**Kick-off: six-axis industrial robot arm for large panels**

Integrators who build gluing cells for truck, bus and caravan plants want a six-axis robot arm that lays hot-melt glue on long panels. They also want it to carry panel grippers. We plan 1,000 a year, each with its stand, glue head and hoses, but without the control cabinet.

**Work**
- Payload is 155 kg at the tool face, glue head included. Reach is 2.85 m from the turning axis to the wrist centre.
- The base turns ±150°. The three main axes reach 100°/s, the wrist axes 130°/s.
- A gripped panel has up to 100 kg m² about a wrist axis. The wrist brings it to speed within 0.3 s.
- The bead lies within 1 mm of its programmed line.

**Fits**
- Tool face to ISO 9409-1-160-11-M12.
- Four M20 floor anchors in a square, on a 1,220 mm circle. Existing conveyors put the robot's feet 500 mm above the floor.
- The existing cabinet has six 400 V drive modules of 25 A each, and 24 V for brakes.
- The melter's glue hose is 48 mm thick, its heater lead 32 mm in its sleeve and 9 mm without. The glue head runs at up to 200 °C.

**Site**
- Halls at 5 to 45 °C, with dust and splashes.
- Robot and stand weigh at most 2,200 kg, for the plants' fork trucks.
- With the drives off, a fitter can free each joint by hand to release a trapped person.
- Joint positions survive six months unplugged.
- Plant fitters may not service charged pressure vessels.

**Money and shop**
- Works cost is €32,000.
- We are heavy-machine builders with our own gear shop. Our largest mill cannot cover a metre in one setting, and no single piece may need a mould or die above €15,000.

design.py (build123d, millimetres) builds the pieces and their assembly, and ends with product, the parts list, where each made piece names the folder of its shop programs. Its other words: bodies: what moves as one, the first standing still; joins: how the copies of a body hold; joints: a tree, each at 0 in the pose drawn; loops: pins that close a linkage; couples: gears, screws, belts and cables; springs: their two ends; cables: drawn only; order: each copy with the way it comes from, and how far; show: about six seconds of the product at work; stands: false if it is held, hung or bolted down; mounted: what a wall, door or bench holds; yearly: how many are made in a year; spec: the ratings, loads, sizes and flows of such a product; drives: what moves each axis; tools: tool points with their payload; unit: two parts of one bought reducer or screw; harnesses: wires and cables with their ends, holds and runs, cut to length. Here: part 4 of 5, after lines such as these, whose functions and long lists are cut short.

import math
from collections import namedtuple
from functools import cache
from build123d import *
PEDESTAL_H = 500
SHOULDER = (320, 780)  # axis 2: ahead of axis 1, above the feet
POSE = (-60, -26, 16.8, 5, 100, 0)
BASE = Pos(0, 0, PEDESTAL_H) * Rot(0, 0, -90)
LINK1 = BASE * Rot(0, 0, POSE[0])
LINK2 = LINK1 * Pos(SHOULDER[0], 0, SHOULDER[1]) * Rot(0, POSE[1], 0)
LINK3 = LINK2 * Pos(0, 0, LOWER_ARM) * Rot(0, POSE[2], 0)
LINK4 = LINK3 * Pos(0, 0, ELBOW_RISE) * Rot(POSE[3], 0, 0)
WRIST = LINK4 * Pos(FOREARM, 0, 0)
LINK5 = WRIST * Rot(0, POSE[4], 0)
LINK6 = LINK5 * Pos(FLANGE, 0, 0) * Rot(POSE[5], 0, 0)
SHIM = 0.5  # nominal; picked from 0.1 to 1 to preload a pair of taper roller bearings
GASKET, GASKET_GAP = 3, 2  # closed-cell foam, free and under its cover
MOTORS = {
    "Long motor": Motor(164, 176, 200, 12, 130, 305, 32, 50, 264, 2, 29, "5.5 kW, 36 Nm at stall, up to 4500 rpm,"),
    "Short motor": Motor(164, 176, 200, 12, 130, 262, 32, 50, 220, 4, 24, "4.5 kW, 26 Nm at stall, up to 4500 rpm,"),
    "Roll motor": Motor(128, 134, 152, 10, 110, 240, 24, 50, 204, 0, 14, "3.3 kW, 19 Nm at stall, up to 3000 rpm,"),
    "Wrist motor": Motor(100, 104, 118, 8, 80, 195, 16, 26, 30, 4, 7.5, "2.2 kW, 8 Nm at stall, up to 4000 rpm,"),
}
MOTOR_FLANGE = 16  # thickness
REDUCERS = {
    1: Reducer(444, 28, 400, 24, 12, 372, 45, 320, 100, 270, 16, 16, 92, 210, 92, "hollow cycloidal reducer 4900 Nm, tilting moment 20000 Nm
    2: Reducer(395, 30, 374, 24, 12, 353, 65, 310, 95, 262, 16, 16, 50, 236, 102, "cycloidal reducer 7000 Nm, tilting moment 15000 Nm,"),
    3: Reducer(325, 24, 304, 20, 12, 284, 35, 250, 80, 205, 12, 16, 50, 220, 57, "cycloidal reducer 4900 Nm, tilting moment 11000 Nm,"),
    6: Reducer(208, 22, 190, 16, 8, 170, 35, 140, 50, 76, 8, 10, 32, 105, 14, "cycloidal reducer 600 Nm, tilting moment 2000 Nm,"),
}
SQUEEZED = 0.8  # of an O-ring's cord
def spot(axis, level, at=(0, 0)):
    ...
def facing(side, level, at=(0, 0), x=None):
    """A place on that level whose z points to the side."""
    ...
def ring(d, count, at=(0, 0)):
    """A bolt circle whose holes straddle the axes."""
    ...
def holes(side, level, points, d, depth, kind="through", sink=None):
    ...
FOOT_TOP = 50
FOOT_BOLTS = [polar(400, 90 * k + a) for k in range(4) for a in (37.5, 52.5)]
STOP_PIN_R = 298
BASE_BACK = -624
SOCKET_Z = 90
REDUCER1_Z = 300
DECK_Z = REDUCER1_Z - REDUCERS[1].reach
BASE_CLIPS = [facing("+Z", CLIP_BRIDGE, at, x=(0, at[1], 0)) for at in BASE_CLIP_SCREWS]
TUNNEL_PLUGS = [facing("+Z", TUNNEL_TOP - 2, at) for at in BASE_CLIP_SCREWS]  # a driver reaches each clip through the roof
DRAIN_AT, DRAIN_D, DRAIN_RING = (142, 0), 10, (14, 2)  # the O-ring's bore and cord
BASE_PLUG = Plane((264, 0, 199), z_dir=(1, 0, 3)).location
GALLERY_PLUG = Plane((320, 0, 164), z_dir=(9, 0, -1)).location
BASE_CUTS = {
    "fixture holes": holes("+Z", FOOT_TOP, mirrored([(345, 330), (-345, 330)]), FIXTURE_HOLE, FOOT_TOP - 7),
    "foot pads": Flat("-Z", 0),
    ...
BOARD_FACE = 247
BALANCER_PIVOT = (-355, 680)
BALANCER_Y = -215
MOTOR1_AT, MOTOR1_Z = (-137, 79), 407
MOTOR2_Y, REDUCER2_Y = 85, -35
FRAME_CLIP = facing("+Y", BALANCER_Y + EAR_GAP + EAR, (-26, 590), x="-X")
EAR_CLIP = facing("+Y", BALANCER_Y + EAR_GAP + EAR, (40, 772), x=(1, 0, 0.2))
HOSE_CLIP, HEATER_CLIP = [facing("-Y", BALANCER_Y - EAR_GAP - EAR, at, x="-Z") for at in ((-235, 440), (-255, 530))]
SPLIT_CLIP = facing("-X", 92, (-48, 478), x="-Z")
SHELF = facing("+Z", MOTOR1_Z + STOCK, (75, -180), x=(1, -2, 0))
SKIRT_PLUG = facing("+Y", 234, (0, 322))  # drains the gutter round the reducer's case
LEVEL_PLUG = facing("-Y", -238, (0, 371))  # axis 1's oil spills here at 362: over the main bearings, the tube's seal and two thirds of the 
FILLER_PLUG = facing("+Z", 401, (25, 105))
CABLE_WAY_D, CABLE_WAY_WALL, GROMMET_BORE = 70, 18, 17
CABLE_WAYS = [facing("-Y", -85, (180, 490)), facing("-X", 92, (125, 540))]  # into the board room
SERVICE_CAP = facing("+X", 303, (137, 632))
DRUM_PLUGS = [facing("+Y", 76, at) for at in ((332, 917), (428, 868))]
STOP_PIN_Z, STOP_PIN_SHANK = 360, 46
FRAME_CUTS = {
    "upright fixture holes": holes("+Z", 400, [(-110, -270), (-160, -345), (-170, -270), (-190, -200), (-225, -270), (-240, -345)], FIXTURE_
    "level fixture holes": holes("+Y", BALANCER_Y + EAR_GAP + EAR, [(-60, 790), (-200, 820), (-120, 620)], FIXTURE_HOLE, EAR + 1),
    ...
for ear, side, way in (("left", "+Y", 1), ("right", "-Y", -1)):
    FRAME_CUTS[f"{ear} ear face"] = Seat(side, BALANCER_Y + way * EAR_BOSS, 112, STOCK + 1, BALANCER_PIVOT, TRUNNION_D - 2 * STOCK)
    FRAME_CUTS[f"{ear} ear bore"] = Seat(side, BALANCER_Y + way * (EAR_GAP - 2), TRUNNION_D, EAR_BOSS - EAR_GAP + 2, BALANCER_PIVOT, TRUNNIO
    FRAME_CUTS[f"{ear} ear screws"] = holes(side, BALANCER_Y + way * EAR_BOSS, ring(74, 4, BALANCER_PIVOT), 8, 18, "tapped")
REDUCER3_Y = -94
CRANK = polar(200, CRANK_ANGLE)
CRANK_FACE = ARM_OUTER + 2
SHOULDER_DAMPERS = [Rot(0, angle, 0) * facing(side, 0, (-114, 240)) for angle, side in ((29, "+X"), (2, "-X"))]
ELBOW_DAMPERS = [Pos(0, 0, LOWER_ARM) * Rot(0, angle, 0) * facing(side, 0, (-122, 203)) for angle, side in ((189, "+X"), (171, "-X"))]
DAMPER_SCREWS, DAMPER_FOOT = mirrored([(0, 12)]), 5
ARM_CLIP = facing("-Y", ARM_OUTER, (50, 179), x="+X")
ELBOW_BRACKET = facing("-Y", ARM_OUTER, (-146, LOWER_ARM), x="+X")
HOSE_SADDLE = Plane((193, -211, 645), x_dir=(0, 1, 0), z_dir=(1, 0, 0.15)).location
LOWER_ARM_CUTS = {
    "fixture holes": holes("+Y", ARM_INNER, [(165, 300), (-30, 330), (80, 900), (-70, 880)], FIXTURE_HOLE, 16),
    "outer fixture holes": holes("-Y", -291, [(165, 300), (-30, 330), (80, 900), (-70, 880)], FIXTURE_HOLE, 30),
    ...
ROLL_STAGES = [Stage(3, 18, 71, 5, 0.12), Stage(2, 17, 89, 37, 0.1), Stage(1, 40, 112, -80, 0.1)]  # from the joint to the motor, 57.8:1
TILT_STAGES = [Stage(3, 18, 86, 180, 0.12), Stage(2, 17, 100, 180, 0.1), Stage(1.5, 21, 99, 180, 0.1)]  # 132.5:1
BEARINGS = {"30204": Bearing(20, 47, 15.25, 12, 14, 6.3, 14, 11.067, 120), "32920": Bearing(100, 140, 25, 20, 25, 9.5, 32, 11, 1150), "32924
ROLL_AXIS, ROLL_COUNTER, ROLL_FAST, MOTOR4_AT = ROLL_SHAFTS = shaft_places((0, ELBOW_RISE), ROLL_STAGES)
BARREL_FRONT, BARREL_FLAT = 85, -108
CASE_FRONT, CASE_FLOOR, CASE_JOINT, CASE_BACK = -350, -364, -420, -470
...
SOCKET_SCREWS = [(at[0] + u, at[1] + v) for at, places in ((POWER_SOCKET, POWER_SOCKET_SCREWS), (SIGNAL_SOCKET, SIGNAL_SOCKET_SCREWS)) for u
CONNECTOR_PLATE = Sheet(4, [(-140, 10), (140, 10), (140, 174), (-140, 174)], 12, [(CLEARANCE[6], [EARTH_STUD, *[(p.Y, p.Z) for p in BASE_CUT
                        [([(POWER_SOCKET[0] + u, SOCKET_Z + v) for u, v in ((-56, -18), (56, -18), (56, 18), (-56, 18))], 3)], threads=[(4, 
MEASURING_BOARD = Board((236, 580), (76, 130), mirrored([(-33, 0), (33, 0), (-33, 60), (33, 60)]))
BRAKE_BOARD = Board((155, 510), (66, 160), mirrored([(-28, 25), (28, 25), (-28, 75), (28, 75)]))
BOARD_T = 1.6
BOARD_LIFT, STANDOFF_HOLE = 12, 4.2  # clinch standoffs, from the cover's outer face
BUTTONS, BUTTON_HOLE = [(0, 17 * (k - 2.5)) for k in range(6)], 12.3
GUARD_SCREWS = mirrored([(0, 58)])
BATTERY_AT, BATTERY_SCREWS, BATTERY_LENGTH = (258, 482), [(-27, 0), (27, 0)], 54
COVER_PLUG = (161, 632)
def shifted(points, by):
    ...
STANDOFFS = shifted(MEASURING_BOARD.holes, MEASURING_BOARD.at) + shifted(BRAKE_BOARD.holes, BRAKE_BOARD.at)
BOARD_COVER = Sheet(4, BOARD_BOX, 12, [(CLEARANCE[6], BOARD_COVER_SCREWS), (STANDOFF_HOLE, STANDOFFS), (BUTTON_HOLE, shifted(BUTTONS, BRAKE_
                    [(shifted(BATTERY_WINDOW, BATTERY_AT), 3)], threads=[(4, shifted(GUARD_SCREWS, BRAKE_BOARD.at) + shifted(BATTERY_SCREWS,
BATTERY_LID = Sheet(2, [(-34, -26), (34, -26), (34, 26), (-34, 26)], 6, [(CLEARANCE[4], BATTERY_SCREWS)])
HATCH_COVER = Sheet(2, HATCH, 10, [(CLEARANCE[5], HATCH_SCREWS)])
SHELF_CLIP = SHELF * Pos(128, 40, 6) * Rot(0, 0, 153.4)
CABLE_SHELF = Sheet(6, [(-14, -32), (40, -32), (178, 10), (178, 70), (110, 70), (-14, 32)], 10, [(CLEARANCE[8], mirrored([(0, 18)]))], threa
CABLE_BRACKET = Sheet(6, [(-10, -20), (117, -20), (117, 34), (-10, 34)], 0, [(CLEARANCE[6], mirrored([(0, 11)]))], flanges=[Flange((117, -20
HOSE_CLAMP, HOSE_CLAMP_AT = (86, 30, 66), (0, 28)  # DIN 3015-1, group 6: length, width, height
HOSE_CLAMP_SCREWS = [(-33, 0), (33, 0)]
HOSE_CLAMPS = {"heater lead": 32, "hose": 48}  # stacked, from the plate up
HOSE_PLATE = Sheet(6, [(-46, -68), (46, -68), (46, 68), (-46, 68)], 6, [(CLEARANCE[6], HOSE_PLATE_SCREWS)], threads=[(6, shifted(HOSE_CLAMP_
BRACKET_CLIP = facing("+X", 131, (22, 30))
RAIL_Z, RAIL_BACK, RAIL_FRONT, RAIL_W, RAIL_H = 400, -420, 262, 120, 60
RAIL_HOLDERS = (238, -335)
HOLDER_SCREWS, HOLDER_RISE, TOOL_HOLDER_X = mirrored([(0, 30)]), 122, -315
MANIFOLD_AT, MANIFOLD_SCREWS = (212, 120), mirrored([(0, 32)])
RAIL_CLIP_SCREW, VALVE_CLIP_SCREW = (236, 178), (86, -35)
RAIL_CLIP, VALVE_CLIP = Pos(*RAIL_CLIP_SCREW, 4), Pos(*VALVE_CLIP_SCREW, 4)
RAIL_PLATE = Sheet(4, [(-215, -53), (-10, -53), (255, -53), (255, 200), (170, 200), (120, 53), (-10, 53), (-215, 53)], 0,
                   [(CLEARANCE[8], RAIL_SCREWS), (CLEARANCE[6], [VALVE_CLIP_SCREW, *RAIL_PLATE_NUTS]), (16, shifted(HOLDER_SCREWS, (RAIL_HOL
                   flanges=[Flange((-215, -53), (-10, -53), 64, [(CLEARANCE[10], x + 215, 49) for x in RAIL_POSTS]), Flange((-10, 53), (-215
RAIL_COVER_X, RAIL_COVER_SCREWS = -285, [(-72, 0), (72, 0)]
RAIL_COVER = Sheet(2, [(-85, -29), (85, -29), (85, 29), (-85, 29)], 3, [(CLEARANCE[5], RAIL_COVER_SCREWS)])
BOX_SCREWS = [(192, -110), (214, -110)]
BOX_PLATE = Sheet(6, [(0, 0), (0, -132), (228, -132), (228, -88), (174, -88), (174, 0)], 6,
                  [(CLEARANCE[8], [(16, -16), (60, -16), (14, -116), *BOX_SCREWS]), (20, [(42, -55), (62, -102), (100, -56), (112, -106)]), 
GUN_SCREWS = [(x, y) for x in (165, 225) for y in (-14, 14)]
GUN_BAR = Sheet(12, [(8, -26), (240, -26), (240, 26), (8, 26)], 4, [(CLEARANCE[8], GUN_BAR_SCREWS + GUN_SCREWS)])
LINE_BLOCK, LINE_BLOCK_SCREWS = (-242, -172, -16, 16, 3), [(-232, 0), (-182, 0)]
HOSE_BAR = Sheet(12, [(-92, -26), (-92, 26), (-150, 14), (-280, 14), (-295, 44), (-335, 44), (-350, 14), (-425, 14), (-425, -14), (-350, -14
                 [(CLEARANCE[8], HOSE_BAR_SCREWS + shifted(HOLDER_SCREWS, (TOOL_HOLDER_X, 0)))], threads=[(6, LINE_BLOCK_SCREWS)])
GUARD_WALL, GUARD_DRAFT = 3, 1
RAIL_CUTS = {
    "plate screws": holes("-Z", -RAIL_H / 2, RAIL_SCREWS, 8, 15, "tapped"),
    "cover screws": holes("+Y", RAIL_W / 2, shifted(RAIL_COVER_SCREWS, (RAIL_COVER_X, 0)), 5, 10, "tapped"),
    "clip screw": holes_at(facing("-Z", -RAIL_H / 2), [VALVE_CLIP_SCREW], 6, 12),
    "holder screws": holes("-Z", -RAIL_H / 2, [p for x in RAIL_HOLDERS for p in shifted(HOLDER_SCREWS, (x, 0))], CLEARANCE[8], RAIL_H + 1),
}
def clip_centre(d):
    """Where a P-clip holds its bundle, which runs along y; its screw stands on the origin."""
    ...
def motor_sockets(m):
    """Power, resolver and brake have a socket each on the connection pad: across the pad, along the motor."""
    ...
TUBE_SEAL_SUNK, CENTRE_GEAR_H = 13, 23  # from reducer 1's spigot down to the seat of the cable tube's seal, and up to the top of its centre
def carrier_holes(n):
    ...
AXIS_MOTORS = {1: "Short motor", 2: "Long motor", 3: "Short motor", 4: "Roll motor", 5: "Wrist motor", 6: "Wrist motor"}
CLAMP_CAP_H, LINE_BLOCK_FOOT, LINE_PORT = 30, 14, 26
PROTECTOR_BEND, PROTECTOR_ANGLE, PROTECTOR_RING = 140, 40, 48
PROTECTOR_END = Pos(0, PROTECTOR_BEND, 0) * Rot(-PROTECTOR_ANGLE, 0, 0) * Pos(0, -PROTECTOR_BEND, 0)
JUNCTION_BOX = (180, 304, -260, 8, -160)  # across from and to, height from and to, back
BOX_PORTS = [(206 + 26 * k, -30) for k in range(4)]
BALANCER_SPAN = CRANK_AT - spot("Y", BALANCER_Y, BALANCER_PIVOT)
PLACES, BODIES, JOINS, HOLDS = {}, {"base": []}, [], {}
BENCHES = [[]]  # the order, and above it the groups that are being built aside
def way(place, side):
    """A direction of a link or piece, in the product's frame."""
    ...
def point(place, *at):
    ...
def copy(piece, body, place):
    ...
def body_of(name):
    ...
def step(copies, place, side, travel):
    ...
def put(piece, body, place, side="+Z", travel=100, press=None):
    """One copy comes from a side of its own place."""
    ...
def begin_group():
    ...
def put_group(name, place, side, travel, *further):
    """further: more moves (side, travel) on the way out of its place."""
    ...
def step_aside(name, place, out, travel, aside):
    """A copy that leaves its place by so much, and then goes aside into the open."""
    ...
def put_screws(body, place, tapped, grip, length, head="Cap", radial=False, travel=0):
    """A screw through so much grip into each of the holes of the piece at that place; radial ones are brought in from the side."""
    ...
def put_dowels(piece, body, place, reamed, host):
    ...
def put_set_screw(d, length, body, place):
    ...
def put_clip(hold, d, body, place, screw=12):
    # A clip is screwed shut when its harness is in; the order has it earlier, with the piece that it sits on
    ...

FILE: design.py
def put_bracket(hold, d, body, place):
    put("Cable bracket", body, place, travel=30)
    put_screws(body, place, holes("+Z", 0, CABLE_BRACKET.holes[0][1], 6, 0), CABLE_BRACKET.t, 16)
    put_clip(hold, d, body, place * BRACKET_CLIP, 16)
    put("Nut", body, place * BRACKET_CLIP * facing("-Z", -CABLE_BRACKET.t), travel=10)


def put_bearing(size, place, outer, inner):
    """A taper roller bearing with its cup's back on the place; outer and inner: (body, the copy that holds that ring).
    A cup that no copy holds slides in its seat, so that the shim behind it can be changed."""
    rings = [copy(f"Bearing {size} cup", outer[0], place), copy(f"Bearing {size} cone", inner[0], place)]
    JOINS.extend([name, seat, "press"] for name, (_, seat) in zip(rings, (outer, inner)) if seat)
    return rings


def put_key(body, place, keyway, lift=0):
    size = next(size for size, key in KEYS.items() if key == keyway.key)
    name = copy(f"Key {size}", body, place * Pos(keyway.d / 2 - keyway.key.sunk, 0, keyway.middle) * Rot(0, 90, 0))
    BENCHES[-1].append({"put": [name], "path": [[12 * v for v in way(place, "+X")], *[[lift * v for v in way(place, "+Z")]][:bool(lift)]]})


def put_gear_shaft(shaft, wheel, place, keyway, side):
    begin_group()
    name = put(shaft, shaft.lower(), place)
    put_key(shaft.lower(), place, keyway)
    put(wheel, shaft.lower(), place, side, press=name)
    put_group(shaft.lower(), place, "+Z", 130)


DRIVES = {}  # axis: the motor's place, housing and rotor


def put_motor(n, body, place, gear, gear_place=None, lock=None):
    """The gear is warmed, slid onto the motor and held by a key or a set screw; the motor is then screwed to its seat."""
    kind, gear_place = AXIS_MOTORS[n], gear_place or place
    motor = MOTORS[kind]
    keyway, rotor = MOTOR_KEYWAYS[motor.shaft], Plane(place.position, x_dir=way(gear_place, "+X"), z_dir=way(place, "+Z")).location
    begin_group()
    parts = [copy(f"{kind} {part}", body, place) for part in ("housing", "stator", "brake", "resolver", "seal")] + [copy(f"{kind} rotor", f"rotor {n}", rotor)]
    step(parts, place, "+Z", 0)
    if n != 5:  # the ratchet reaches that one through the cable cover, which has the plug
        JOINS.append([put("Cover plug", body, place * facing("-Z", motor.length), "-Z", 20), parts[0], "snap"])
    if not lock:
        put_key(f"rotor {n}", rotor, keyway)
    step([copy(gear, f"rotor {n}", gear_place)], place, "-Z", 60)
    if lock:
        mouth = lock["set screw"].mouths[0]
        put_set_screw(keyway.key.width, round(mouth.X - keyway.d / 2 + keyway.key.sunk), f"rotor {n}", gear_place * facing("+X", mouth.X, (0, mouth.Z)))
    JOINS.append([f"{gear}-1", parts[-1], "press"])
    put_group(f"motor {n}", place, "+Z", 320)
    put_screws(body, place, holes("+Z", 0, ring(motor.circle, 4), motor.screw, 0), MOTOR_FLANGE, 35 if motor.screw > 10 else 30, travel=motor.length + 50)
    DRIVES[n] = (place, parts[0], parts[-1])


def put_reducer(n, place, case_body, carrier_body, length):
    reducer = REDUCERS[n]
    parts = [copy(f"Reducer {n} case", case_body, place), copy(f"Reducer {n} seal", case_body, place), copy(f"Reducer {n} carrier", carrier_body, place * Rot(0, 0, CARRIER_TURN[n]))]
    if n == 1:  # its hollow carrier takes the seal that runs on the cable tube
        begin_group()
        step(parts, place, "-Z", 0)
        put("Lip seal 90x110x12", carrier_body, place * Pos(0, 0, reducer.spigot - TUBE_SEAL_SUNK), press=parts[-1])
        put_group("reducer 1", place, "-Z", 200)
    else:
        step(parts, place, "-Z", 200)
    put_screws(case_body, place, holes("-Z", 0, ring(reducer.circle, reducer.count), reducer.screw, 0), reducer.thick, length)
    return place * Rot(0, 0, CARRIER_TURN[n])


def meshed(shafts, stages, turn):
    """The places of a gear train's shafts, each turned so that its teeth stand in the gaps of the wheel before it."""
    places = [shafts[0] * Rot(0, 0, turn)]
    for wheel, pinion, stage in zip(shafts, shafts[1:], stages):
        line = (wheel.inverse() * pinion).position
        toward = math.degrees(math.atan2(line.Y, line.X))
        turn = toward + 180 + (180 - stage.wheel * (turn - toward)) / stage.pinion
        places.append(pinion * Rot(0, 0, turn))
    return places


CARRIER_TURN = {1: -POSE[0], 2: POSE[1], 3: -POSE[2], 6: -POSE[5]}
ROLL = meshed([LINK3 * facing("-X", 0, at) for at in ROLL_SHAFTS], ROLL_STAGES, -POSE[3])
TILT = meshed([WRIST * facing("-Y", 0, at, x="-X") for at in TILT_SHAFTS], TILT_STAGES, -POSE[4])
TUBE = LINK4 * facing("+X", 0)
TOOL = LINK6 * facing("+X", 0, x="+Z")
BALANCER = LINK1 * Plane(spot("Y", BALANCER_Y, BALANCER_PIVOT), x_dir=(0, 1, 0), z_dir=BALANCER_SPAN).location
BALANCER_EYE = BALANCER * Pos(0, 0, BALANCER_SPAN.length)
SOCKET_PLATE = BASE * facing("+X", BASE_BACK - CONNECTOR_PLATE.t)
COVER = LINK1 * facing("-Y", BOARD_FACE + GASKET_GAP + BOARD_COVER.t)
GASKET_SEAT = Pos(0, 0, (GASKET_GAP - GASKET) / 2)  # gaskets are drawn free
RAIL_UNDERSIDE = LINK3 * facing("-Z", RAIL_Z)
RAIL = LINK3 * Pos(0, 0, RAIL_Z + RAIL_H / 2)
MANIFOLD = RAIL_UNDERSIDE * facing("-Z", 0, MANIFOLD_AT)
GUN = TOOL * Pos(0, 0, ADAPTER_FACE + GUN_BAR.t)

# Pedestal: MAG fillet welds
put("Pedestal floor", "base", BASE * Pos(PEDESTAL_X, 0, -PEDESTAL_H))
for k in range(4):
    wall = put("Pedestal wall", "base", BASE * Pos(PEDESTAL_X, 0, PEDESTAL_FLOOR.t - PEDESTAL_H) * Rot(0, 0, 90 * k) * facing("+X", PEDESTAL_SIDE / 2 - PEDESTAL_WALL.t, (-PEDESTAL_SIDE / 2, 0)))
    JOINS += [[wall, "Pedestal floor-1", "weld"], [wall, "Pedestal top-1", "weld"]]
put("Pedestal top", "base", BASE * Pos(0, 0, -FOOT_SEAT))
put_dowels("Dowel 20x40", "base", BASE * Pos(0, 0, -FOOT_SEAT), PEDESTAL_TOP_CUTS["dowels"], "Pedestal top-1")

# Axis 1: built upside down on the frame, then turned over onto the pedestal
begin_group()
put("Frame", "frame", LINK1)
put("Stop pin", "frame", LINK1 * Pos(STOP_PIN_R, 0, 0), "-Z")
put_set_screw(10, 20, "frame", LINK1 * facing("+X", STOP_PIN_R + STOP_PIN.outer[-1][0] / 2 + 20, (0, STOP_PIN_Z + 28)))
carrier = put_reducer(1, LINK1 * Pos(0, 0, REDUCER1_Z), "frame", "base", 50)
put("Drain seal", "base", BASE * Pos(*DRAIN_AT, DECK_Z - SQUEEZED * DRAIN_RING[1] / 2), "-Z", 20)
put("Base", "base", BASE, "-Z", 150)
put_screws("base", carrier, carrier_holes(1), 30, 55)
BASE_HOLDS = {"base right": 18, "base left": 18, "base air": 20}
for (hold, d), place in zip(BASE_HOLDS.items(), BASE_CLIPS):
    put_clip(hold, d, "base", BASE * place)
put_group("axis 1", BASE, "+Z", 200)
for at in FOOT_BOLTS:
    step_aside(copy("Foot bolt", "base", BASE * Pos(*at, FOOT_TOP - 2)), BASE, "+Z", 130, (*at, 0))
for place in (BASE_PLUG, GALLERY_PLUG):
    put("Oil plug", "base", BASE * place, travel=20)
put("Cable tube", "frame", LINK1, travel=150, press="Frame-1")
put_motor(1, "frame", LINK1 * facing("+Z", MOTOR1_Z, MOTOR1_AT, x="+Y"), "Reducer 1 input")
put_clip("frame", 25, "frame", LINK1 * FRAME_CLIP)
put_clip("ear", 20, "frame", LINK1 * EAR_CLIP)
put_clip("hose foot", 50, "frame", LINK1 * HOSE_CLIP)
put_clip("heater foot", 34, "frame", LINK1 * HEATER_CLIP)
put_clip("split", 34, "frame", LINK1 * SPLIT_CLIP)
put("Cable shelf", "frame", LINK1 * SHELF, travel=30)
put_screws("frame", LINK1, FRAME_CUTS["shelf screws"], CABLE_SHELF.t, 16)
put_clip("shelf", 34, "frame", LINK1 * SHELF_CLIP, 10)

# Axis 2
carrier = put_reducer(2, LINK1 * facing("+Y", REDUCER2_Y, SHOULDER), "frame", "lower arm", 50)
put("Lower arm", "lower arm", LINK2, "-Y", 200)
put_screws("lower arm", carrier, carrier_holes(2), 30, 55)
put_motor(2, "frame", LINK1 * facing("+Y", MOTOR2_Y, SHOULDER, x="-X"), "Reducer 2 input")
for piece, place in (("Oil plug", SKIRT_PLUG), ("Level plug", LEVEL_PLUG), ("Oil plug", FILLER_PLUG), ("Level plug", DRUM_PLUGS[0]), ("Level plug", DRUM_PLUGS[1]), ("Service cap", SERVICE_CAP)):
    put(piece, "frame", LINK1 * place, travel=20)
for piece, places in (("Shoulder damper", SHOULDER_DAMPERS), ("Elbow damper", ELBOW_DAMPERS)):
    for place in places:
        put(piece, "lower arm", LINK2 * place, travel=20)
        put_screws("lower arm", LINK2 * place, holes("+Z", 0, DAMPER_SCREWS, 6, 0), DAMPER_FOOT, 16, travel=15)
put_clip("lower arm", 34, "lower arm", LINK2 * ARM_CLIP)

# Balancer: a press pushes the piston in until the eye is on the rod, and a screw jack in place of the lid holds it while the crank pin goes in; the order leaves both out
begin_group()
put("Balancer housing", "balancer", BALANCER)
begin_group()
guide = put("Rod guide", "balancer", BALANCER, press="Balancer housing-1")
for side, level in BUSH_FLOORS.items():
    put("Bush 40", "balancer", BALANCER * facing(side, level), travel=60, press=guide)
put("Rod wiper", "balancer", BALANCER * Pos(0, 0, WIPER_SEAT), travel=20, press=guide)
put_group("rod guide", BALANCER, "+Z", 230)
for side, level in (("+X", SOCKET_FLOOR), ("-X", -SOCKET_FLOOR)):
    put("Bush 20", "balancer", BALANCER * facing(side, level), travel=30, press="Balancer housing-1")
SPRING_FEET = {f"{name} spring": PISTON_FACE + k * PISTON_STEP for k, name in enumerate(("Outer", "Inner", "Core"))}
for piece, level in SPRING_FEET.items():
    put(piece, "balancer", BALANCER_EYE * Pos(0, 0, level), "-Z", 600)
begin_group()
put("Balancer rod", "balancer rod", BALANCER_EYE)
put("Balancer piston", "balancer rod", BALANCER_EYE, "-Z", 50)
put_group("piston", BALANCER, "-Z", 750)
put("Balancer lid", "balancer", BALANCER, "-Z")
put_screws("balancer", BALANCER, BALANCER_HOUSING_CUTS["lid screws"], 12, 30)
put("Rod eye", "balancer rod", BALANCER_EYE * facing("+X", -ROD_EYE_T / 2, x="+Z"), "+X", 40)
step([copy(f"Eye {part}", "balancer rod", BALANCER_EYE * facing("+X", 0)) for part in ("ring", "ball")], BALANCER_EYE, "+X", 40)
JOINS.append(["Eye ring-1", "Rod eye-1", "press"])
put_group("balancer", BALANCER, "-Z", 90, ("-Y", 32), ("-Z", 650))  # it is lowered to take its lug under the hoop
for ear, side in (("left", "+Y"), ("right", "-Y")):
    put("Balancer trunnion", "frame", LINK1 * facing(side, BALANCER_Y, BALANCER_PIVOT))
    put_screws("frame", LINK1, FRAME_CUTS[f"{ear} ear screws"], 5, 20)
put("Crank pin", "lower arm", LINK2 * facing("-Y", CRANK_FACE, CRANK), travel=150)
put_screws("lower arm", LINK2, LOWER_ARM_CUTS["crank pin screws"], 6, 16)

# Arm housing with axis 4 and reducer 3
begin_group()
put("Arm housing", "arm housing", LINK3)
step(put_bearing("32924", LINK3 * facing("+X", FRONT_CUP, ROLL_AXIS), ("arm housing", "Arm housing-1"), ("arm tube", "Spindle-1")), LINK3, "+X", 100)
put("Lip seal 150x180x12", "arm housing", LINK3 * facing("-X", BARREL_FRONT, ROLL_AXIS), "-Z", press="Arm housing-1")
put("Spindle", "arm tube", ROLL[0], "-Z", 600)
step(put_bearing("32920", LINK3 * facing("-X", REAR_CUP, ROLL_AXIS), ("arm housing", "Arm housing-1"), ("arm tube", "Spindle-1")), LINK3, "-X", 150)
ROLL_COUNTERSHAFTS = {2: ("roll fast shaft", "Roll fast shaft-1"), 1: ("roll countershaft", "Roll countershaft-1")}
for (k, shaft), level in zip(ROLL_COUNTERSHAFTS.items(), (FAST_FRONT, COUNTER_FRONT)):
    step(put_bearing("30204", LINK3 * facing("-X", level, ROLL_SHAFTS[k]), ("arm housing", "Arm housing-1"), shaft), LINK3, "-X", 100)
put("Shim 100x120", "arm tube", ROLL[0] * Pos(0, 0, SPINDLE_SHOULDER - SHIM), travel=130)
put_key("arm tube", ROLL[0], SPINDLE_KEY, 120)
put("Roll wheel", "arm tube", ROLL[0], travel=130, press="Spindle-1")
put("Lock nut", "arm tube", ROLL[0] * Pos(0, 0, LOCK_NUT_SEAT))
put_gear_shaft("Roll fast shaft", "Roll fast wheel", ROLL[2], ROLL_FAST_KEY, "-Z")
put_gear_shaft("Roll countershaft", "Roll counter wheel", ROLL[1], ROLL_COUNTER_KEY, "+Z")
for k, shaft in ROLL_COUNTERSHAFTS.items():
    step(put_bearing("30204", LINK3 * facing("+X", COUNTER_BACK, ROLL_SHAFTS[k]), ("arm housing", None), shaft), LINK3, "-X", 30)
    put("Shim 37x47", "arm housing", LINK3 * facing("-X", COUNTER_BACK, ROLL_SHAFTS[k]), travel=10)
put_dowels("Dowel 8x20", "arm housing", LINK3, ARM_HOUSING_CUTS["cover dowels"], "Arm housing-1")
begin_group()
put("Gear cover", "arm housing", LINK3)
put("Lip seal 60x80x8", "arm housing", LINK3 * facing("+X", CASE_BACK + 6, ROLL_AXIS), press="Gear cover-1")
for place in CASE_PLUGS:
    put("Oil plug", "arm housing", LINK3 * place, travel=20)
put_group("gear cover", LINK3, "-X", 100)
put_screws("arm housing", LINK3, ARM_HOUSING_CUTS["cover screws"], 20, 35)
put_motor(4, "arm housing", LINK3 * facing("+X", MOTOR4_X, MOTOR4_AT, x="-Z"), "Roll pinion", ROLL[3])
carrier = put_reducer(3, LINK3 * facing("+Y", REDUCER3_Y), "arm housing", "lower arm", 40)
for place in HUB3_PLUGS:
    put("Oil plug", "arm housing", LINK3 * place, travel=20)
put_group("arm housing", LINK3, "+Y", 150)
put_screws("lower arm", carrier, carrier_holes(3), 20, 45)
put_motor(3, "arm housing", LINK3 * facing("+Y", MOTOR3_Y, x="-X"), "Reducer 3 input")
put_bracket("elbow", 34, "lower arm", LINK2 * ELBOW_BRACKET)
put_bracket("spindle", 18, "arm housing", LINK3 * REAR_BRACKET)
put_clip("barrel", 28, "arm housing", LINK3 * BARREL_CLIP)
put_clip("case", 18, "arm housing", LINK3 * CASE_CLIP)

# Arm tube and extender
put("Arm tube", "arm tube", TUBE)
put_screws("arm tube", ROLL[0], SPINDLE_CUTS["tube screws"], 20, 40)
put("Arm extender", "arm tube", TUBE)
put_screws("arm tube", TUBE, EXTENDER_CUTS["rear screws"], TUBE_FLANGE, 35, radial=True)

# Wrist
begin_group()
put("Wrist housing", "arm tube", WRIST)
for mouth in WRIST_HOUSING_CUTS["lengthwise fixture holes"].mouths:
    put_set_screw(8, 12, "arm tube", WRIST * facing("+X", mouth.X, (mouth.Y, mouth.Z)))
for side, sign, trunnion in (("+Y", 1, "Hollow trunnion-1"), ("-Y", -1, "Tilt wheel-1")):
    put("Lip seal 100x120x10", "arm tube", WRIST * facing(side, sign * INNER_SEAL), press="Wrist housing-1")
    step(put_bearing("32920", WRIST * facing(side, sign * TILT_CUP), ("arm tube", "Wrist housing-1"), ("tilt housing", trunnion)), WRIST, side, 100)
put("Lip seal 130x150x8", "arm tube", WRIST * facing("+Y", OUTER_SEAL), press="Wrist housing-1")
COUNTERSHAFTS = {2: ("fast shaft", "Fast shaft-1"), 1: ("slow shaft", "Slow shaft-1")}
for k, shaft in COUNTERSHAFTS.items():
    step(put_bearing("30204", WRIST * facing("-Y", COUNTER_INNER, TILT_SHAFTS[k]), ("arm tube", "Wrist housing-1"), shaft), WRIST, "-Y", 80)
begin_group()
put("Tilt housing", "tilt housing", LINK5)
carrier = put_reducer(6, LINK5 * facing("-X", REDUCER6_X), "tilt housing", "flange", 35)
put_motor(6, "tilt housing", LINK5 * facing("-X", MOTOR6_X), "Reducer 6 input")
for place in TILT_PLUGS:
    put("Level plug", "tilt housing", LINK5 * place, travel=20)
put("Trunnion seal", "tilt housing", TILT[0] * Pos(0, 0, TRUNNION_SEAT + TRUNNION_GROOVE / 2), travel=20)
put_group("tilt housing", WRIST, "+X", 320)
begin_group()
put("Tilt wheel", "tilt housing", TILT[0])
put_dowels("Spring pin", "tilt housing", TILT[0], TILT_WHEEL_CUTS["pins"], "Tilt wheel-1")
put_group("tilt wheel", TILT[0], "+Z", 120)
put_screws("tilt housing", LINK5, TILT_HOUSING_CUTS["right trunnion screws"], 75, 90)
put("Shim 100x120", "tilt housing", LINK5 * facing("+Y", TILT_CUP + BEARINGS["32920"].width))
put("Hollow trunnion", "tilt housing", LINK5 * facing("+Y", 0))
put_screws("tilt housing", LINK5, TILT_HOUSING_CUTS["left trunnion screws"], 45, 60)
put_gear_shaft("Fast shaft", "Fast wheel", TILT[2], FAST_KEY, "-Z")
put_gear_shaft("Slow shaft", "Slow wheel", TILT[1], SLOW_KEY, "+Z")
for k, shaft in COUNTERSHAFTS.items():
    step(put_bearing("30204", WRIST * facing("+Y", COUNTER_OUTER, TILT_SHAFTS[k]), ("arm tube", None), shaft), WRIST, "-Y", 30)
    put("Shim 37x47", "arm tube", WRIST * facing("-Y", COUNTER_OUTER, TILT_SHAFTS[k]), travel=10)
put_motor(5, "arm tube", WRIST * facing("+Y", MOTOR5_Y, TILT_SHAFTS[3], x="-X"), "Tilt pinion", TILT[3], TILT_PINION_CUTS)
put_dowels("Dowel 8x20", "arm tube", WRIST, WRIST_HOUSING_CUTS["gear cover dowels"], "Wrist housing-1")
put("Wrist gear cover", "arm tube", WRIST, "-Y")
put_screws("arm tube", WRIST, WRIST_HOUSING_CUTS["gear cover screws"], 9, 20)
for place in WRIST_PLUGS:
    put("Oil plug", "arm tube", WRIST * place, travel=20)
put_clip("wrist", 18, "arm tube", WRIST * WRIST_CLIPS[0])
put_clip("fork", 8, "arm tube", WRIST * WRIST_CLIPS[1])
put_group("wrist", WRIST, "+X", 100)
put_screws("arm tube", WRIST, WRIST_HOUSING_CUTS["rear screws"], TUBE_FLANGE, 35, radial=True)
put("Tool flange", "flange", TOOL)
put_screws("flange", carrier, carrier_holes(6), 11, 25)

# Hose rail, junction box and glue head
begin_group()
put("Hose rail", "arm housing", RAIL)
for hold, x in zip(("rail front", "rail back"), RAIL_HOLDERS):
    place = RAIL * Pos(x, 0, RAIL_H / 2)
    HOLDS[hold] = {"by": copy("Conduit holder", "arm housing", place), "at": point(place, 0, 0, HOLDER_RISE), "along": way(place, "+X")}

PROTECTOR = RAIL * facing("+X", RAIL_HOLDERS[0] + 22, (0, RAIL_H / 2 + HOLDER_RISE)) * Rot(0, 0, 140)
HOLDS["protector"] = {"by": copy("Conduit protector", "arm housing", PROTECTOR), "at": point(PROTECTOR * PROTECTOR_END, 0, 0, PROTECTOR_RING / 2), "along": way(PROTECTOR * PROTECTOR_END, "+Z")}
step(["Conduit holder-1", "Conduit holder-2", "Conduit protector-1", copy("Return sleeve", "arm housing", RAIL * Pos(RAIL_HOLDERS[1] + 22, 0, RAIL_H / 2 + HOLDER_RISE))], RAIL, "+Z", 50)
put_screws("arm housing", RAIL, RAIL_CUTS["holder screws"]._replace(d=8), 0, 70)
put("Rail cap", "arm housing", RAIL * Pos(RAIL_FRONT, 0, 0), "+X", 20, press="Hose rail-1")
put("Rail cover", "arm housing", RAIL * facing("+Y", RAIL_W / 2, (RAIL_COVER_X, 0)), travel=20)
put_screws("arm housing", RAIL, RAIL_CUTS["cover screws"], RAIL_COVER.t, 10, "Button")
put("Rail plate", "arm housing", RAIL_UNDERSIDE)
put_screws("arm housing", RAIL, RAIL_CUTS["plate screws"], RAIL_PLATE.t, 16)
put_clip("rail", 34, "arm housing", RAIL_UNDERSIDE * RAIL_CLIP, 16)
put("Nut", "arm housing", RAIL_UNDERSIDE * facing("-Z", 0, RAIL_CLIP_SCREW), travel=15)
put_clip("valve lines", 22, "arm housing", RAIL_UNDERSIDE * VALVE_CLIP, 16)
put("Air manifold", "arm housing", MANIFOLD, travel=30)
put_screws("arm housing", MANIFOLD, holes("+Z", 0, MANIFOLD_SCREWS, 6, 0), 12, 25)
for at in MANIFOLD_SCREWS:
    put("Nut", "arm housing", MANIFOLD * facing("-Z", -RAIL_PLATE.t, at), travel=15)
put_group("hose rail", LINK3, "+Z", 150)
for hand in ("left", "right"):
    put_screws("arm housing", LINK3, ARM_HOUSING_CUTS[f"{hand} rail screws"], RAIL_PLATE.t, 20)
put("Hose plate", "lower arm", LINK2 * HOSE_SADDLE, travel=30)
put_screws("lower arm", LINK2, LOWER_ARM_CUTS["hose plate screws"], HOSE_PLATE.t, 16)
CLAMP_STACK = LINK2 * HOSE_SADDLE * Pos(*HOSE_CLAMP_AT, HOSE_PLATE.t)
for k, (hold, bore) in enumerate(HOSE_CLAMPS.items()):
    place = CLAMP_STACK * Pos(0, 0, k * HOSE_CLAMP[2])
    HOLDS[hold] = {"by": put(f"Hose clamp {bore}", "lower arm", place, travel=30), "at": point(place, 0, 0, HOSE_CLAMP[2] / 2), "along": way(place, "+Y")}
put_screws("lower arm", CLAMP_STACK, holes("+Z", 0, HOSE_CLAMP_SCREWS, 6, 0), 2 * HOSE_CLAMP[2], 140)
put("Box plate", "arm housing", LINK3 * BOX, travel=30)
put_screws("arm housing", LINK3, ARM_HOUSING_CUTS["box plate screws"], BOX_PLATE.t, 16)
put("Junction box", "arm housing", LINK3 * BOX, "+X", 200)
put_screws("arm housing", LINK3 * BOX, holes("+Z", 0, BOX_SCREWS, 8, 0), BOX_PLATE.t, 16)
put_dowels("Dowel 12x24", "flange", TOOL, TOOL_FLANGE_CUTS["dowel"], "Tool flange-1")
put("Tool adapter", "flange", TOOL)
put_screws("flange", TOOL, TOOL_FLANGE_CUTS["tool screws"], 23, 40)
begin_group()
put("Hose bar", "flange", TOOL * Pos(0, 0, ADAPTER_FACE))
step([copy(piece, "flange", GUN * Pos(TOOL_HOLDER_X, 0, 0)) for piece in ("Tool clamp", "Conduit cuff")], GUN, "+Z", 100)
HOLDS["tool"] = {"by": "Tool clamp-1", "at": point(GUN, TOOL_HOLDER_X, 0, HOLDER_RISE), "along": way(GUN, "+X")}
put("Clamp cap", "flange", GUN * facing("-Z", -HOSE_BAR.t, (TOOL_HOLDER_X, 0)), "+Y", 100)
put_screws("flange", GUN * Pos(TOOL_HOLDER_X, 0, 0), holes("-Z", 0, HOLDER_SCREWS, 8, 0), HOSE_BAR.t + 10, 35)
put("Line block", "flange", GUN, travel=20)
put_screws("flange", GUN, holes("+Z", 0, LINE_BLOCK_SCREWS, 6, 0), LINE_BLOCK_FOOT, 25)
put_group("hose bar", GUN, "+Z", 100)
put("Gun bar", "flange", TOOL * Pos(0, 0, ADAPTER_FACE))
put_screws("flange", TOOL, TOOL_ADAPTER_CUTS["bar screws"], GUN_BAR.t, 25)
put("Gun insulator", "flange", GUN)
step([copy("Glue gun", "flange", GUN), copy("Glue valve", "flange", GUN)], GUN, "+Z", 100)
put_screws("flange", GUN, holes("-Z", 0, GUN_SCREWS, 8, 0), GUN_BAR.t, 35, "Stainless")

# Grommets, plugs and covers go on over the harnesses
for hold, place in zip(("arm way", "frame way"), CABLE_WAYS):
    grommet = put("Grommet", "frame", LINK1 * place, travel=25)
    JOINS.append([grommet, "Frame-1", "snap"])
    HOLDS[hold] = {"by": grommet, "after": grommet, "at": point(LINK1 * place, 0, 0, -CABLE_WAY_WALL / 2), "along": way(LINK1 * place, "+Z")}
begin_group()
put("Connector plate", "base", SOCKET_PLATE)
put("Power socket", "base", SOCKET_PLATE * Pos(*POWER_SOCKET), "-Z", 30)
put("Signal socket", "base", SOCKET_PLATE * Pos(*SIGNAL_SOCKET), "-Z", 30)
put_screws("base", SOCKET_PLATE, holes("-Z", 0, SOCKET_SCREWS, 4, 0), 4, 8)
for at in AIR_INLETS:
    put("Bulkhead union", "base", SOCKET_PLATE * facing("-Z", 0, at), travel=20)
put_screws("base", SOCKET_PLATE, holes("-Z", 0, [EARTH_STUD], 6, 0), 0, 16)
put("Nut", "base", SOCKET_PLATE * Pos(*EARTH_STUD, CONNECTOR_PLATE.t + 0.8), travel=15)  # over the earth wire's ring
put_group("connector plate", SOCKET_PLATE, "-Z", 45)
put_screws("base", BASE, BASE_CUTS["plate screws"], CONNECTOR_PLATE.t, 16)
for hold, place in zip(BASE_HOLDS, TUNNEL_PLUGS):
    HOLDS[hold]["after"] = "@connector plate"
    put("Oil plug", "base", BASE * place, travel=20)
put("Board gasket", "frame", COVER * Pos(0, 0, BOARD_COVER.t) * GASKET_SEAT, "-Z", 30)
begin_group()
put("Board cover", "frame", COVER)
standoffs = [copy("Standoff", "frame", COVER * Pos(*at)) for at in STANDOFFS]
step(standoffs, COVER, "-Z", 20)
JOINS += [[name, "Board cover-1", "press"] for name in standoffs]
for at in shifted(BUTTONS, BRAKE_BOARD.at):  # their pins are soldered once the board is screwed down
    put("Brake button", "frame", COVER * Pos(*at), "-Z", 20)
    put("Button nut", "frame", COVER * Pos(*at, BOARD_COVER.t), travel=15)
for name, board in (("Measuring board", MEASURING_BOARD), ("Brake board", BRAKE_BOARD)):
    put(name, "frame", COVER * Pos(*board.at, BOARD_LIFT), travel=30)
    put_screws("frame", COVER * Pos(*board.at, BOARD_LIFT), holes("+Z", 0, board.holes, 3, 0), BOARD_T, 8)
put("Button guard", "frame", COVER * facing("-Z", 0, BRAKE_BOARD.at), travel=30)
put_screws("frame", COVER, holes("-Z", 0, shifted(GUARD_SCREWS, BRAKE_BOARD.at), 4, 0), GUARD_WALL, 8, "Button")
put("Battery gasket", "frame", COVER * facing("-Z", 0, BATTERY_AT) * GASKET_SEAT, travel=30)
put("Battery lid", "frame", COVER * facing("-Z", -GASKET_GAP, BATTERY_AT), travel=30)
put_screws("frame", COVER, holes("-Z", 0, shifted(BATTERY_SCREWS, BATTERY_AT), 4, 0), BATTERY_LID.t + GASKET_GAP, 8, "Button")
put("Battery", "frame", COVER * Pos(*BATTERY_AT, -GASKET_GAP), travel=30)
JOINS.append(["Battery-1", "Battery lid-1", "glue"])  # adhesive pad; it comes out with its lid
JOINS.append([put("Cover plug", "frame", COVER * Pos(*COVER_PLUG), "-Z", 20), "Board cover-1", "snap"])
put_group("board cover", COVER, "-Z", 70)
put_screws("frame", LINK1, FRAME_CUTS["cover screws"], BOARD_COVER.t + GASKET_GAP, 16, "Button")
put("Hatch gasket", "arm tube", TUBE * facing("+X", HATCH_FACE, x="+Z") * GASKET_SEAT, travel=30)
put("Hatch cover", "arm tube", TUBE * facing("+X", HATCH_FACE + GASKET_GAP, x="+Z"), travel=30)
put_screws("arm tube", TUBE, ARM_TUBE_CUTS["hatch screws"], HATCH_COVER.t + GASKET_GAP, 10, "Button")
put("Wrist gasket", "arm tube", WRIST * facing("-Y", CABLE_JOINT + GASKET_GAP) * GASKET_SEAT, "-Z")
put("Cable cover", "arm tube", WRIST * Pos(0, GASKET_GAP, 0), "+Y")
JOINS.append([put("Cover plug", "arm tube", WRIST * facing("-Y", CABLE_COVER_TOP + GASKET_GAP - 2, TILT_SHAFTS[3]), "-Z", 20), "Cable cover-1", "snap"])
put_screws("arm tube", WRIST, WRIST_HOUSING_CUTS["cable cover screws"], 9 + GASKET_GAP, 20)


# ---------------------------------------------------------------- wiring
# All supplies come from the controller's cabinet, which holds their fuses, through the two sockets in the base; a stud beside them earths the base:
#   400 V motor phases from six drive modules, at stall torque: 24.5 A for axis 2 (4x6), 17.7 A for axes 1 and 3 (4x4), 8.6 A for axis 4 (4x1.5), 4.8 A for axes 5 and 6 (4x0.75).
#   Each has PE, and a screen that is clamped in the socket's frame and in the shell of its own 630 V power plug. Brake and resolver have plugs of their own.
#   24 V 4 A for the brake board (3x1.0). RELEASE is the cabinet's brake output: its contactors drop it, and the drives, at an emergency stop.
#   A sealed button's own contacts free one brake by hand. Each brake has a 2x0.5.
#   24 V 0.2 A and the RS-422 link for the measuring board (6x0.14); on its 7.2 V battery it wakes ten times a second to count turns, 0.5 mA in all.
#   The thermistors are fed from a port pin, which is off on the battery; the board measures the battery and warns before it is flat.
#   Each resolver and thermistor has an 8x0.14, whose screen ends on a pin of the board.
#   24 V 1 A and two signals for the valve box (4x0.75), beside two air hoses for 6 bar.
# A whole motor cable bears 144 degrees of twist a metre, and axis 1 asks up to 450 of the stretch along it. So the jackets end at the frame's clamps, and the fine-stranded cores,
# which bear 720 or more, go on loose and greased in a sleeve. Its copper braid carries the screens on to the socket.
# Axis 5 asks up to 1,300 a metre of a straight run. So motor 6 has loose PTFE cores, which bear 2,100, and thin screened pairs, and they make a loop round the axis.
MOTOR_LEADS = {1: (4, 17.7, 0.8), 2: (6, 24.5, 0.8), 3: (4, 17.7, 0.8), 4: (1.5, 8.6, 0.6), 5: (0.75, 4.8, 0.4), 6: (0.75, 4.8, 0.4)}  # mm2, motor's amps, brake's amps
POWER_PLUGS = {1: "M23 4", 2: "M40 4", 3: "M23 4", 4: "M23 4", 5: "M17 4", 6: "M17 4"}
PHASE_COLOURS = ["brown", "black", "grey", "green-yellow"]
SIGNAL_COLOURS = ["white", "brown", "green", "yellow", "grey", "pink", "blue", "red", "screen"]  # DIN 47100, in twisted pairs
LINK_NETS = ["+24V", "GND", "TX+", "TX-", "RX+", "RX-"]
TOOL_NETS, TOOL_COLOURS = ["TOOL+24V", "GLUE ON", "TOOL 0V", "AIR OK"], ["brown", "white", "blue", "black"]
BRAKE_SUPPLY_NETS = ["+24V", "RELEASE", "GND"]
RESOLVER_SOCKETS = {"J2": ((1, 2), 18), "J3": ((3, 4), 20), "J4": ((5, 6), 22)}  # axes and pins; no two plugs are alike
BRAKE_SOCKETS = {"J2": ((1, 2), 8), "J3": ((3, 4, 5, 6), 10)}


def resolver_nets(n):
    return ["EXC", "GND", f"SIN{n}+", f"SIN{n}-", f"COS{n}+", f"COS{n}-", f"PTC{n}", "GND", "GND"]  # the last is the screen


def brake_nets(n):
    return [f"BRAKE{n}", "GND"]


def socket_nets(socket, nets_of):
    nets = [net for n in socket[0] for net in nets_of(n)]
    return nets + [None] * (socket[1] - len(nets))


def led(place, *points):
    """Points of a link along which the fitter leads a run."""
    return [point(place, *at) for at in points]


def holds(*names):
    return {name: HOLDS[name] for name in names}


def breakout(place, at, along):
    return {"at": point(place, *at), "along": way(place, along)}


def end(on, by, place, **more):
    """A plug or terminal that comes out along the place's z."""
    return {"on": on, "by": by, "at": point(place, 0, 0, 0), "out": way(place, "+Z"), "row": way(place, "+X"), **more}


def motor_plugs(n):
    return {"power": POWER_PLUGS[n], "resolver": "M12 12", "brake": "M8 3"}


def motor_ends(n, leaves):
    """Angled plugs whose cables leave that way."""
    (place, housing, _), motor, ends = DRIVES[n], MOTORS[AXIS_MOTORS[n]], {}
    for use, at in motor_sockets(motor).items():
        socket = place * facing("+X", motor.body / 2 + 5, at)
        ends[f"{use} {n}"] = end(housing, motor_plugs(n)[use], socket, exit=leaves, row=list(Vector(leaves).cross(Plane(socket).z_dir)), keyed="coded insert")
    return ends


def motor_gland(n):
    """Where a motor has no room for plugs, it comes with its leads potted in."""
    (place, housing, _), motor = DRIVES[n], MOTORS[AXIS_MOTORS[n]]
    return end(housing, "lead", place * facing("+X", motor.body / 2 + 5, (0, motor.socket)))


def inline_ends(side, mates):
    """Motor 6's plug pairs lie side by side under the cable cover."""
    return {f"{use} 6": {"by": plug, "body": "arm tube", "at": point(WRIST, -375, 128, z), "out": way(WRIST, side), "row": way(WRIST, "+Y"), "mates": f"{mates}.{use} 6"}
            for (use, plug), z in zip(motor_plugs(6).items(), (36, 58, 16))}


def module_end(u, count):
    """One module of the power socket, with four spring terminals in a row."""
    place = SOCKET_PLATE * Pos(POWER_SOCKET[0] + u, SOCKET_Z, SOCKET_DEPTH)
    return end("Power socket-1", "spring", place, pins={str(k + 1): point(place, 7 * (k // 4 - 1.5), 7 * (k % 4 - 1.5), 0) for k in range(count)})


def cable(kind, start, finish, nets, colours, amps, first=(1, 1)):
    """Its cores go to pins in a row, from the first pin at each end."""
    return {"kind": kind, "from": start, "to": finish, "cores": [[net, str(first[0] + k), str(first[1] + k), colour, amps * (net != "PE")] for k, (net, colour) in enumerate(zip(nets, colours))]}


def loose(whole, size):
    """A cable's cores as single wires of a size."""
    return [[net, f"{whole['from']}.{first}", f"{whole['to']}.{second}", f"{size} {colour}", amps] for net, first, second, colour, amps in whole["cores"]]


def stripped(cables):
    """The cores that go on from where the jackets end to the same pins of the power socket."""
    return [[net, f"power.{pin}", f"jackets.{pin}", f"{whole['kind'].split()[0].split('x')[1]} mm2 flex 600 V {colour}", amps]
            for whole in cables if whole["from"] == "jackets" for net, pin, _, colour, amps in whole["cores"]]


def jackets_end(place, d):
    """Just before a clamp of the frame, on the side of axis 1."""
    x, _, z = clip_centre(d)
    return {"by": "strip", "body": "frame", **breakout(LINK1 * place, (x, -20, z), "+Y")}


def motor_cables(n, starts, pins=(1, 1, 1)):
    """Power, resolver and brake, from those ends and their first pins."""
    mm2, amps, brake_amps = MOTOR_LEADS[n]
    return [
        cable(f"4x{mm2} screened torsion robot cable 600 V", starts[0], f"power {n}", [f"U{n}", f"V{n}", f"W{n}", "PE"], PHASE_COLOURS, amps, (pins[0], 1)),
        cable("8x0.14 screened robot cable", starts[1], f"resolver {n}", resolver_nets(n), SIGNAL_COLOURS, 0.03, (pins[1], 1)),
        cable("2x0.5 robot cable", starts[2], f"brake {n}", brake_nets(n), SIGNAL_COLOURS, brake_amps, (pins[2], 1)),
    ]


def axis_cables(axes):
    return [one for k, n in enumerate(axes) for one in motor_cables(n, ("jackets", f"resolvers {k // 2 + 1}", "brakes"), (4 * k + 1, len(SIGNAL_COLOURS) * (k % 2) + 1, 2 * k + 1))]


def to_motor(start, n, lengths, points=()):
    return [[start, length, *points, f"{use} {n}"] for use, length in zip(motor_plugs(n), lengths)]


def board_end(board, ref):
    return {"board": f"{board} board-1", "ref": ref}


def tied(*via):
    return {"via": list(via), "cover": "ties"}


def sleeved(*via):
    return {"via": list(via), "cover": "braid"}


def air_hose(start, finish):
    return {"kind": "blue PU hose", "d": 10, "from": start, "to": finish}


def signal_end(v):
    """One row of the signal socket's solder cups."""
    return end("Signal socket-1", "solder", SOCKET_PLATE * Pos(SIGNAL_SOCKET[0], SOCKET_Z + v, SOCKET_DEPTH), pitch=3)


def manifold_end(side, level, at, by="fitting"):
    return end("Air manifold-1", by, MANIFOLD * facing(side, level, at))


EARTH_END = {"on": "Connector plate-1", "by": "ring M6", "at": point(SOCKET_PLATE, *EARTH_STUD, CONNECTOR_PLATE.t), "out": way(SOCKET_PLATE, "+X"), "row": way(SOCKET_PLATE, "+Z")}
FRAME_CABLES = [*axis_cables((1, 2)), cable("3x1.0 robot cable", "jackets", "brake supply", BRAKE_SUPPLY_NETS, SIGNAL_COLOURS, 4, (9, 1)),
                cable("6x0.14 screened robot cable", "signal", "link", LINK_NETS, SIGNAL_COLOURS, 0.2)]
ARM_CABLES = [*axis_cables((3, 4, 5, 6)), *[air_hose(f"air {k}", f"manifold {k}") for k in (1, 2)], cable("4x0.75 robot cable", "tool signal", "manifold signal", TOOL_NETS, TOOL_COLOURS, 1)]
FRAME_HARNESS = {
    "name": "Frame", "after": "Conduit cuff-1",
    "ends": {"power": module_end(27, 12), "jackets": jackets_end(FRAME_CLIP, 25), "earth": EARTH_END, "signal": signal_end(-4), **motor_ends(1, way(LINK1, "+X")), **motor_ends(2, way(LINK1, (0, -4, -3))),
             "link": board_end("Measuring", "J1"), "resolvers 1": board_end("Measuring", "J2"), "brake supply": board_end("Brake", "J1"), "brakes": board_end("Brake", "J2")},
    "holds": {**holds("base left", "frame", "frame way"), "fan": breakout(LINK1, (0, 70, 700), "+Y"), "box": breakout(LINK1, (135, 125, 540), "+X")},
    "runs": [
        tied("power", 235, "base left"),
        ["power", 160, *led(SOCKET_PLATE, (10, 115, 55), (-15, 138, 45)), "earth"],
        ["signal", 280, "base left"],
        sleeved("base left", 885, *led(BASE, (-200, 28, 65), (-60, 20, 80), (10, 16, 180)), *led(LINK1, (8, 18, 400)), "jackets"),
        tied("jackets", 20, "frame", 160, *led(LINK1, (-4, 5, 675)), "fan"),
        *to_motor("fan", 1, (235, 280, 295), led(LINK1, (-5, 170, 690))),
        *to_motor("fan", 2, (345, 405, 390), led(LINK1, (90, 190, 700))),
        tied("fan", 305, *led(LINK1, (0, 150, 670), (5, 160, 590), (60, 130, 542)), "frame way", 34, "box"),
        ["box", 220, *led(LINK1, (230, 130, 570)), "link"],
        ["box", 225, *led(LINK1, (210, 125, 600)), "resolvers 1"],
        ["box", 190, *led(LINK1, (175, 115, 570), (150, 150, 590)), "brake supply"],
        ["box", 165, *led(LINK1, (185, 140, 560)), "brakes"],
    ],
    "wires": [["PE", "power.12", "earth.1", "2.5 mm2 green-yellow"], *stripped(FRAME_CABLES)],
    "cables": FRAME_CABLES,
}
ARM_HARNESS = {
    "name": "Arm", "after": "Conduit cuff-1",
    "ends": {"power": module_end(-27, 16), "jackets": jackets_end(SPLIT_CLIP, 34), **motor_ends(3, way(LINK3, "-Y")), **motor_ends(4, way(LINK3, "-X")), **motor_ends(5, way(WRIST, "+Y")), **inline_ends("-X", "Motor 6"),
             "resolvers 1": board_end("Measuring", "J3"), "resolvers 2": board_end("Measuring", "J4"), "brakes": board_end("Brake", "J3"),
             "tool signal": signal_end(4), **{f"air {k}": end(f"Bulkhead union-{k}", "fitting", SOCKET_PLATE * Pos(*at, SOCKET_DEPTH)) for k, at in enumerate(AIR_INLETS, 1)},
             "manifold signal": manifold_end("+X", 22, (0, 33), "M12 4"), **{f"manifold {k}": manifold_end("+X", 22, (y, 17)) for k, y in ((1, -13), (2, 13))}},
    "holds": {**holds("base right", "base air", "ear", "split", "shelf", "lower arm", "elbow", "rail", "barrel", "case", "spindle", "wrist", "arm way"),
              "box": breakout(LINK1, (190, 80, 510), "+Y"), "upper": breakout(LINK3, (-130, 135, 105), (-1, 0, -0.7))},
    "runs": [
        tied("power", 230, "base right"),
        sleeved("base right", 895, *led(BASE, (-200, -28, 65), (-60, -20, 80), (5, -18, 180)), *led(LINK1, (18, -4, 400), (30, 32, 465), (60, 30, 503)), "jackets"),
        ["jackets", 20, "split"],
        # The tool's air and signals come up beside it, and join it over a service loop
        *[[name, 290, "base air"] for name in ("tool signal", "air 1", "air 2")],
        tied("base air", 1080, *led(BASE, (-220, 70, 80), (-80, 30, 100), (-20, 5, 190)), *led(LINK1, (-20, 0, 400), (-30, 15, 560), (20, -10, 700)), "ear"),
        tied("ear", 1885, *led(LINK1, (4, 25, 850), (-90, 80, 884), (-294, 70, 872), (-470, 40, 845), (-526, -40, 850), (-460, -105, 905), (-267, -110, 942), (-67, -70, 942),
                               (70, -10, 880), (66, 35, 700), (66, 35, 575), (72, 0, 515)), "split"),
        tied("split", 310, *led(LINK1, (82, -130, 497), (128, -165, 492), (174, -130, 490)), "arm way", 165, "box"),
        ["box", 185, *led(LINK1, (240, 140, 545)), "resolvers 1"],
        ["box", 180, *led(LINK1, (240, 150, 490)), "resolvers 2"],
        ["box", 180, *led(LINK1, (150, 140, 470)), "brakes"],
        tied("split", 340, *led(LINK1, (72, -195, 462), (98, -285, 440)), "shelf", 620, *led(LINK1, (230, -305, 505), (305, -340, 670), (310, -335, 830)), "lower arm",
             1060, *led(LINK2, (35, -305, 280), (45, -255, 400), (30, -225, 560), (0, -235, 900), (0, -238, 1020), (0, -258, 1105)), "elbow",
             850, *led(LINK3, (15, -440, 25), (110, -525, 190), (205, -390, 360)), "rail", 545, *led(LINK3, (210, -60, 355), (170, 60, 335), (80, 135, 295)), "barrel", 145, "upper"),
        *[["rail", 330, *led(LINK3, (235, -105, 372), (310, -85, 375), (340, -105, 410), (300, -120, 428)), name] for name in ("manifold signal", "manifold 1", "manifold 2")],
        *to_motor("upper", 3, (370, 300, 300), led(LINK3, (-195, 125, 30), (-165, 135, -25))),
        *to_motor("upper", 4, (430, 335, 330), led(LINK3, (-230, 155, 65), (-255, 215, 78))),
        tied("upper", 285, *led(LINK3, (-280, 116, 62)), "case", 400, *led(LINK3, (-510, 105, 80), (-590, 60, 140), (-550, 8, 200)), "spindle"),
        ["spindle", 1465, *led(LINK4, (-300, 0, 0), (100, 0, 0), (500, 0, -30)), "wrist"],
        *to_motor("wrist", 5, (95, 95, 115)),
        *to_motor("wrist", 6, (205, 190, 185)),
    ],
    "wires": stripped(ARM_CABLES),
    "cables": ARM_CABLES,
}
MOTOR6_POWER, MOTOR6_SIGNALS, MOTOR6_BRAKE = motor_cables(6, ["motor"] * 3, (1, 5, 14))

MOTOR6_LEADS = {
    "name": "Motor 6", "after": "Conduit cuff-1",
    "ends": {"motor": motor_gland(6), **inline_ends("+X", "Arm")},
    "holds": holds("fork"),
    "runs": [["motor", 615, *led(WRIST, (0, 120, 0), (-10, 152, -18), (10, 158, -58), (58, 157, -25), (48, 157, 42), (-30, 158, 66), (-150, 152, 50)), "fork"], *to_motor("fork", 6, (76, 95, 105))],
    "wires": [*loose(MOTOR6_POWER, f"{MOTOR_LEADS[6][0]} mm2 PTFE flex 600 V"), *loose(MOTOR6_BRAKE, "0.5 mm2 PTFE flex")],
    "cables": [{**MOTOR6_SIGNALS, "kind": "2x0.14 screened PTFE robot cable", "d": 2.6, "cores": MOTOR6_SIGNALS["cores"][first:last]} for first, last in ((0, 2), (2, 4), (4, 6), (6, 9))],  # the four screens are spliced to one tail
}
BATTERY_LEAD = {
    "name": "Battery", "after": "Battery-1",
    "ends": {"cell": end("Battery-1", "lead", COVER * Pos(*BATTERY_AT, BATTERY_LENGTH - GASKET_GAP)), "board": board_end("Measuring", "J5")},
    "runs": [["cell", 110, *led(COVER, (BATTERY_AT[0], BATTERY_AT[1] + 22, 80)), "board"]],
    "wires": [["BAT", "cell.1", "board.1", "AWG24 red", 0.05], ["GND", "cell.2", "board.2", "AWG24 black", 0.05]],
}
VALVE_LINES = {1: "M12 4", 2: "fitting", 3: "fitting", 4: "fitting"}
VALVE_HOSES = {
    "name": "Valve box",
    "ends": {**{f"box {k}": end("Junction box-1", by, LINK3 * BOX * facing("-Y", JUNCTION_BOX[2] - 16, BOX_PORTS[k - 1])) for k, by in VALVE_LINES.items()},
             **{f"manifold {k}": manifold_end("-X", -22, ring(24, 4, (0, 28))[k - 1], by) for k, by in VALVE_LINES.items()}},
    "holds": {**holds("valve lines"), "low": breakout(LINK3, (40, 262, -340), (0.25, 0, 1))},
    "runs": [*[[f"box {k}", 400 + 20 * k, *led(LINK3, (-150 - 15 * k, 175 + 15 * k, -470), (-30, 260, -485)), "low"] for k in VALVE_LINES],
             tied("low", 850, *led(LINK3, (105, 265, -100), (105, 250, 80), (70, 190, 260), (62, 120, 355)), "valve lines"),
             *[["valve lines", 230 if k == 1 else 270, *led(LINK3, (68, -55, 378), (100, -100, 410)), f"manifold {k}"] for k in VALVE_LINES]],
    "cables": [cable("4x0.75 robot cable", "box 1", "manifold 1", TOOL_NETS, TOOL_COLOURS, 1), *[air_hose(f"box {k}", f"manifold {k}") for k in (2, 3, 4)]],
}
HARNESSES = [FRAME_HARNESS, ARM_HARNESS, MOTOR6_LEADS, BATTERY_LEAD, VALVE_HOSES]


def on(body, place, *points):
    return [[body, at] for at in led(place, *points)]


def through(hold):
    return [body_of(HOLDS[hold]["by"]), HOLDS[hold]["at"], HOLDS[hold]["along"]]


def beside(path, by):
    """A line that shares the conduit lies next to the glue hose."""
    return [[body, list(Vector(at) + Vector(way(LINK3, by)) * Vector(by).length), *along] for body, at, *along in path]


def collar(body, at, along, d, length):
    """A ring on the conduit, which goes where the conduit goes."""
    ends = [Vector(at) + Vector(along).normalized() * (k * length / 2) for k in (-1, 1)]
    return {"d": d, "finish": "black plastic", "through": on(body, LINK3, *map(tuple, ends))}


# The melter's ready-made glue hose, its sleeved heater lead (230 V 400 W, with earth; the melter fuses it) and the glue valve's two lines all run through the whole conduit.
# That slides in the retraction unit, which pays out 400 from the loop behind it: 1,780 from its front holder to the tool clamp, where a straight wrist spans 1,680.
# With this hose pack and the gun bar fitted, a program can use only a part of the wrist's ranges. So the pack is drawn, and not laid as a harness for the whole ranges
MOUTH_AT, WEAR_RING_AT = (334, -215, -54), (480, -180, 150)
CONDUIT = [*on("lower arm", LINK3, MOUTH_AT), *on("arm housing", LINK3, (325, -235, 140), (290, -300, 400), (80, -400, 520), (-330, -370, 520), (-540, -200, 550), (-470, -35, 580)),
           through("rail back"), through("rail front"), through("protector"), *on("arm housing", LINK3, (420, -115, 450), WEAR_RING_AT, (512, -170, 40), (591, -110, -96)),
           *on("flange", LINK3, (714, -40, -168), (837, 10, -135)), through("tool")]
# From the manifold the valve's lines cross axis 3 in a wrapped loop, which is 300 longer than its widest span, and turn up into the conduit's mouth over the hose clamps
VALVE_WRAP = [*on("arm housing", LINK3, (50, -300, 455), (-55, -370, 385), (-58, -400, 285)), *on("lower arm", LINK2, (112, -385, 1195))]
VALVE_LOOP = [*on("arm housing", LINK3, (170, -205, 482)), *VALVE_WRAP, *on("lower arm", LINK2, (172, -305, 1020), (214, -250, 830), (252, -212, 762), (284, -186, 850))]
VALVE_LEAD = [(-205, -40, 122), (-174, -45, 160), (-50, -45, 185), (60, -50, 178), (75, -70, 135), (105, -100, 62), (136, -90, 56)]
VALVE_AIR = [[(-255, -42, 100), (-222, -62, 48), (-215, -28, LINE_PORT)], [(-199, -28, LINE_PORT), (-185, -60, 44), (-90, -46, 80), (40, -40, 92), (122, -50, 88)]]  # to the line block, and on from it
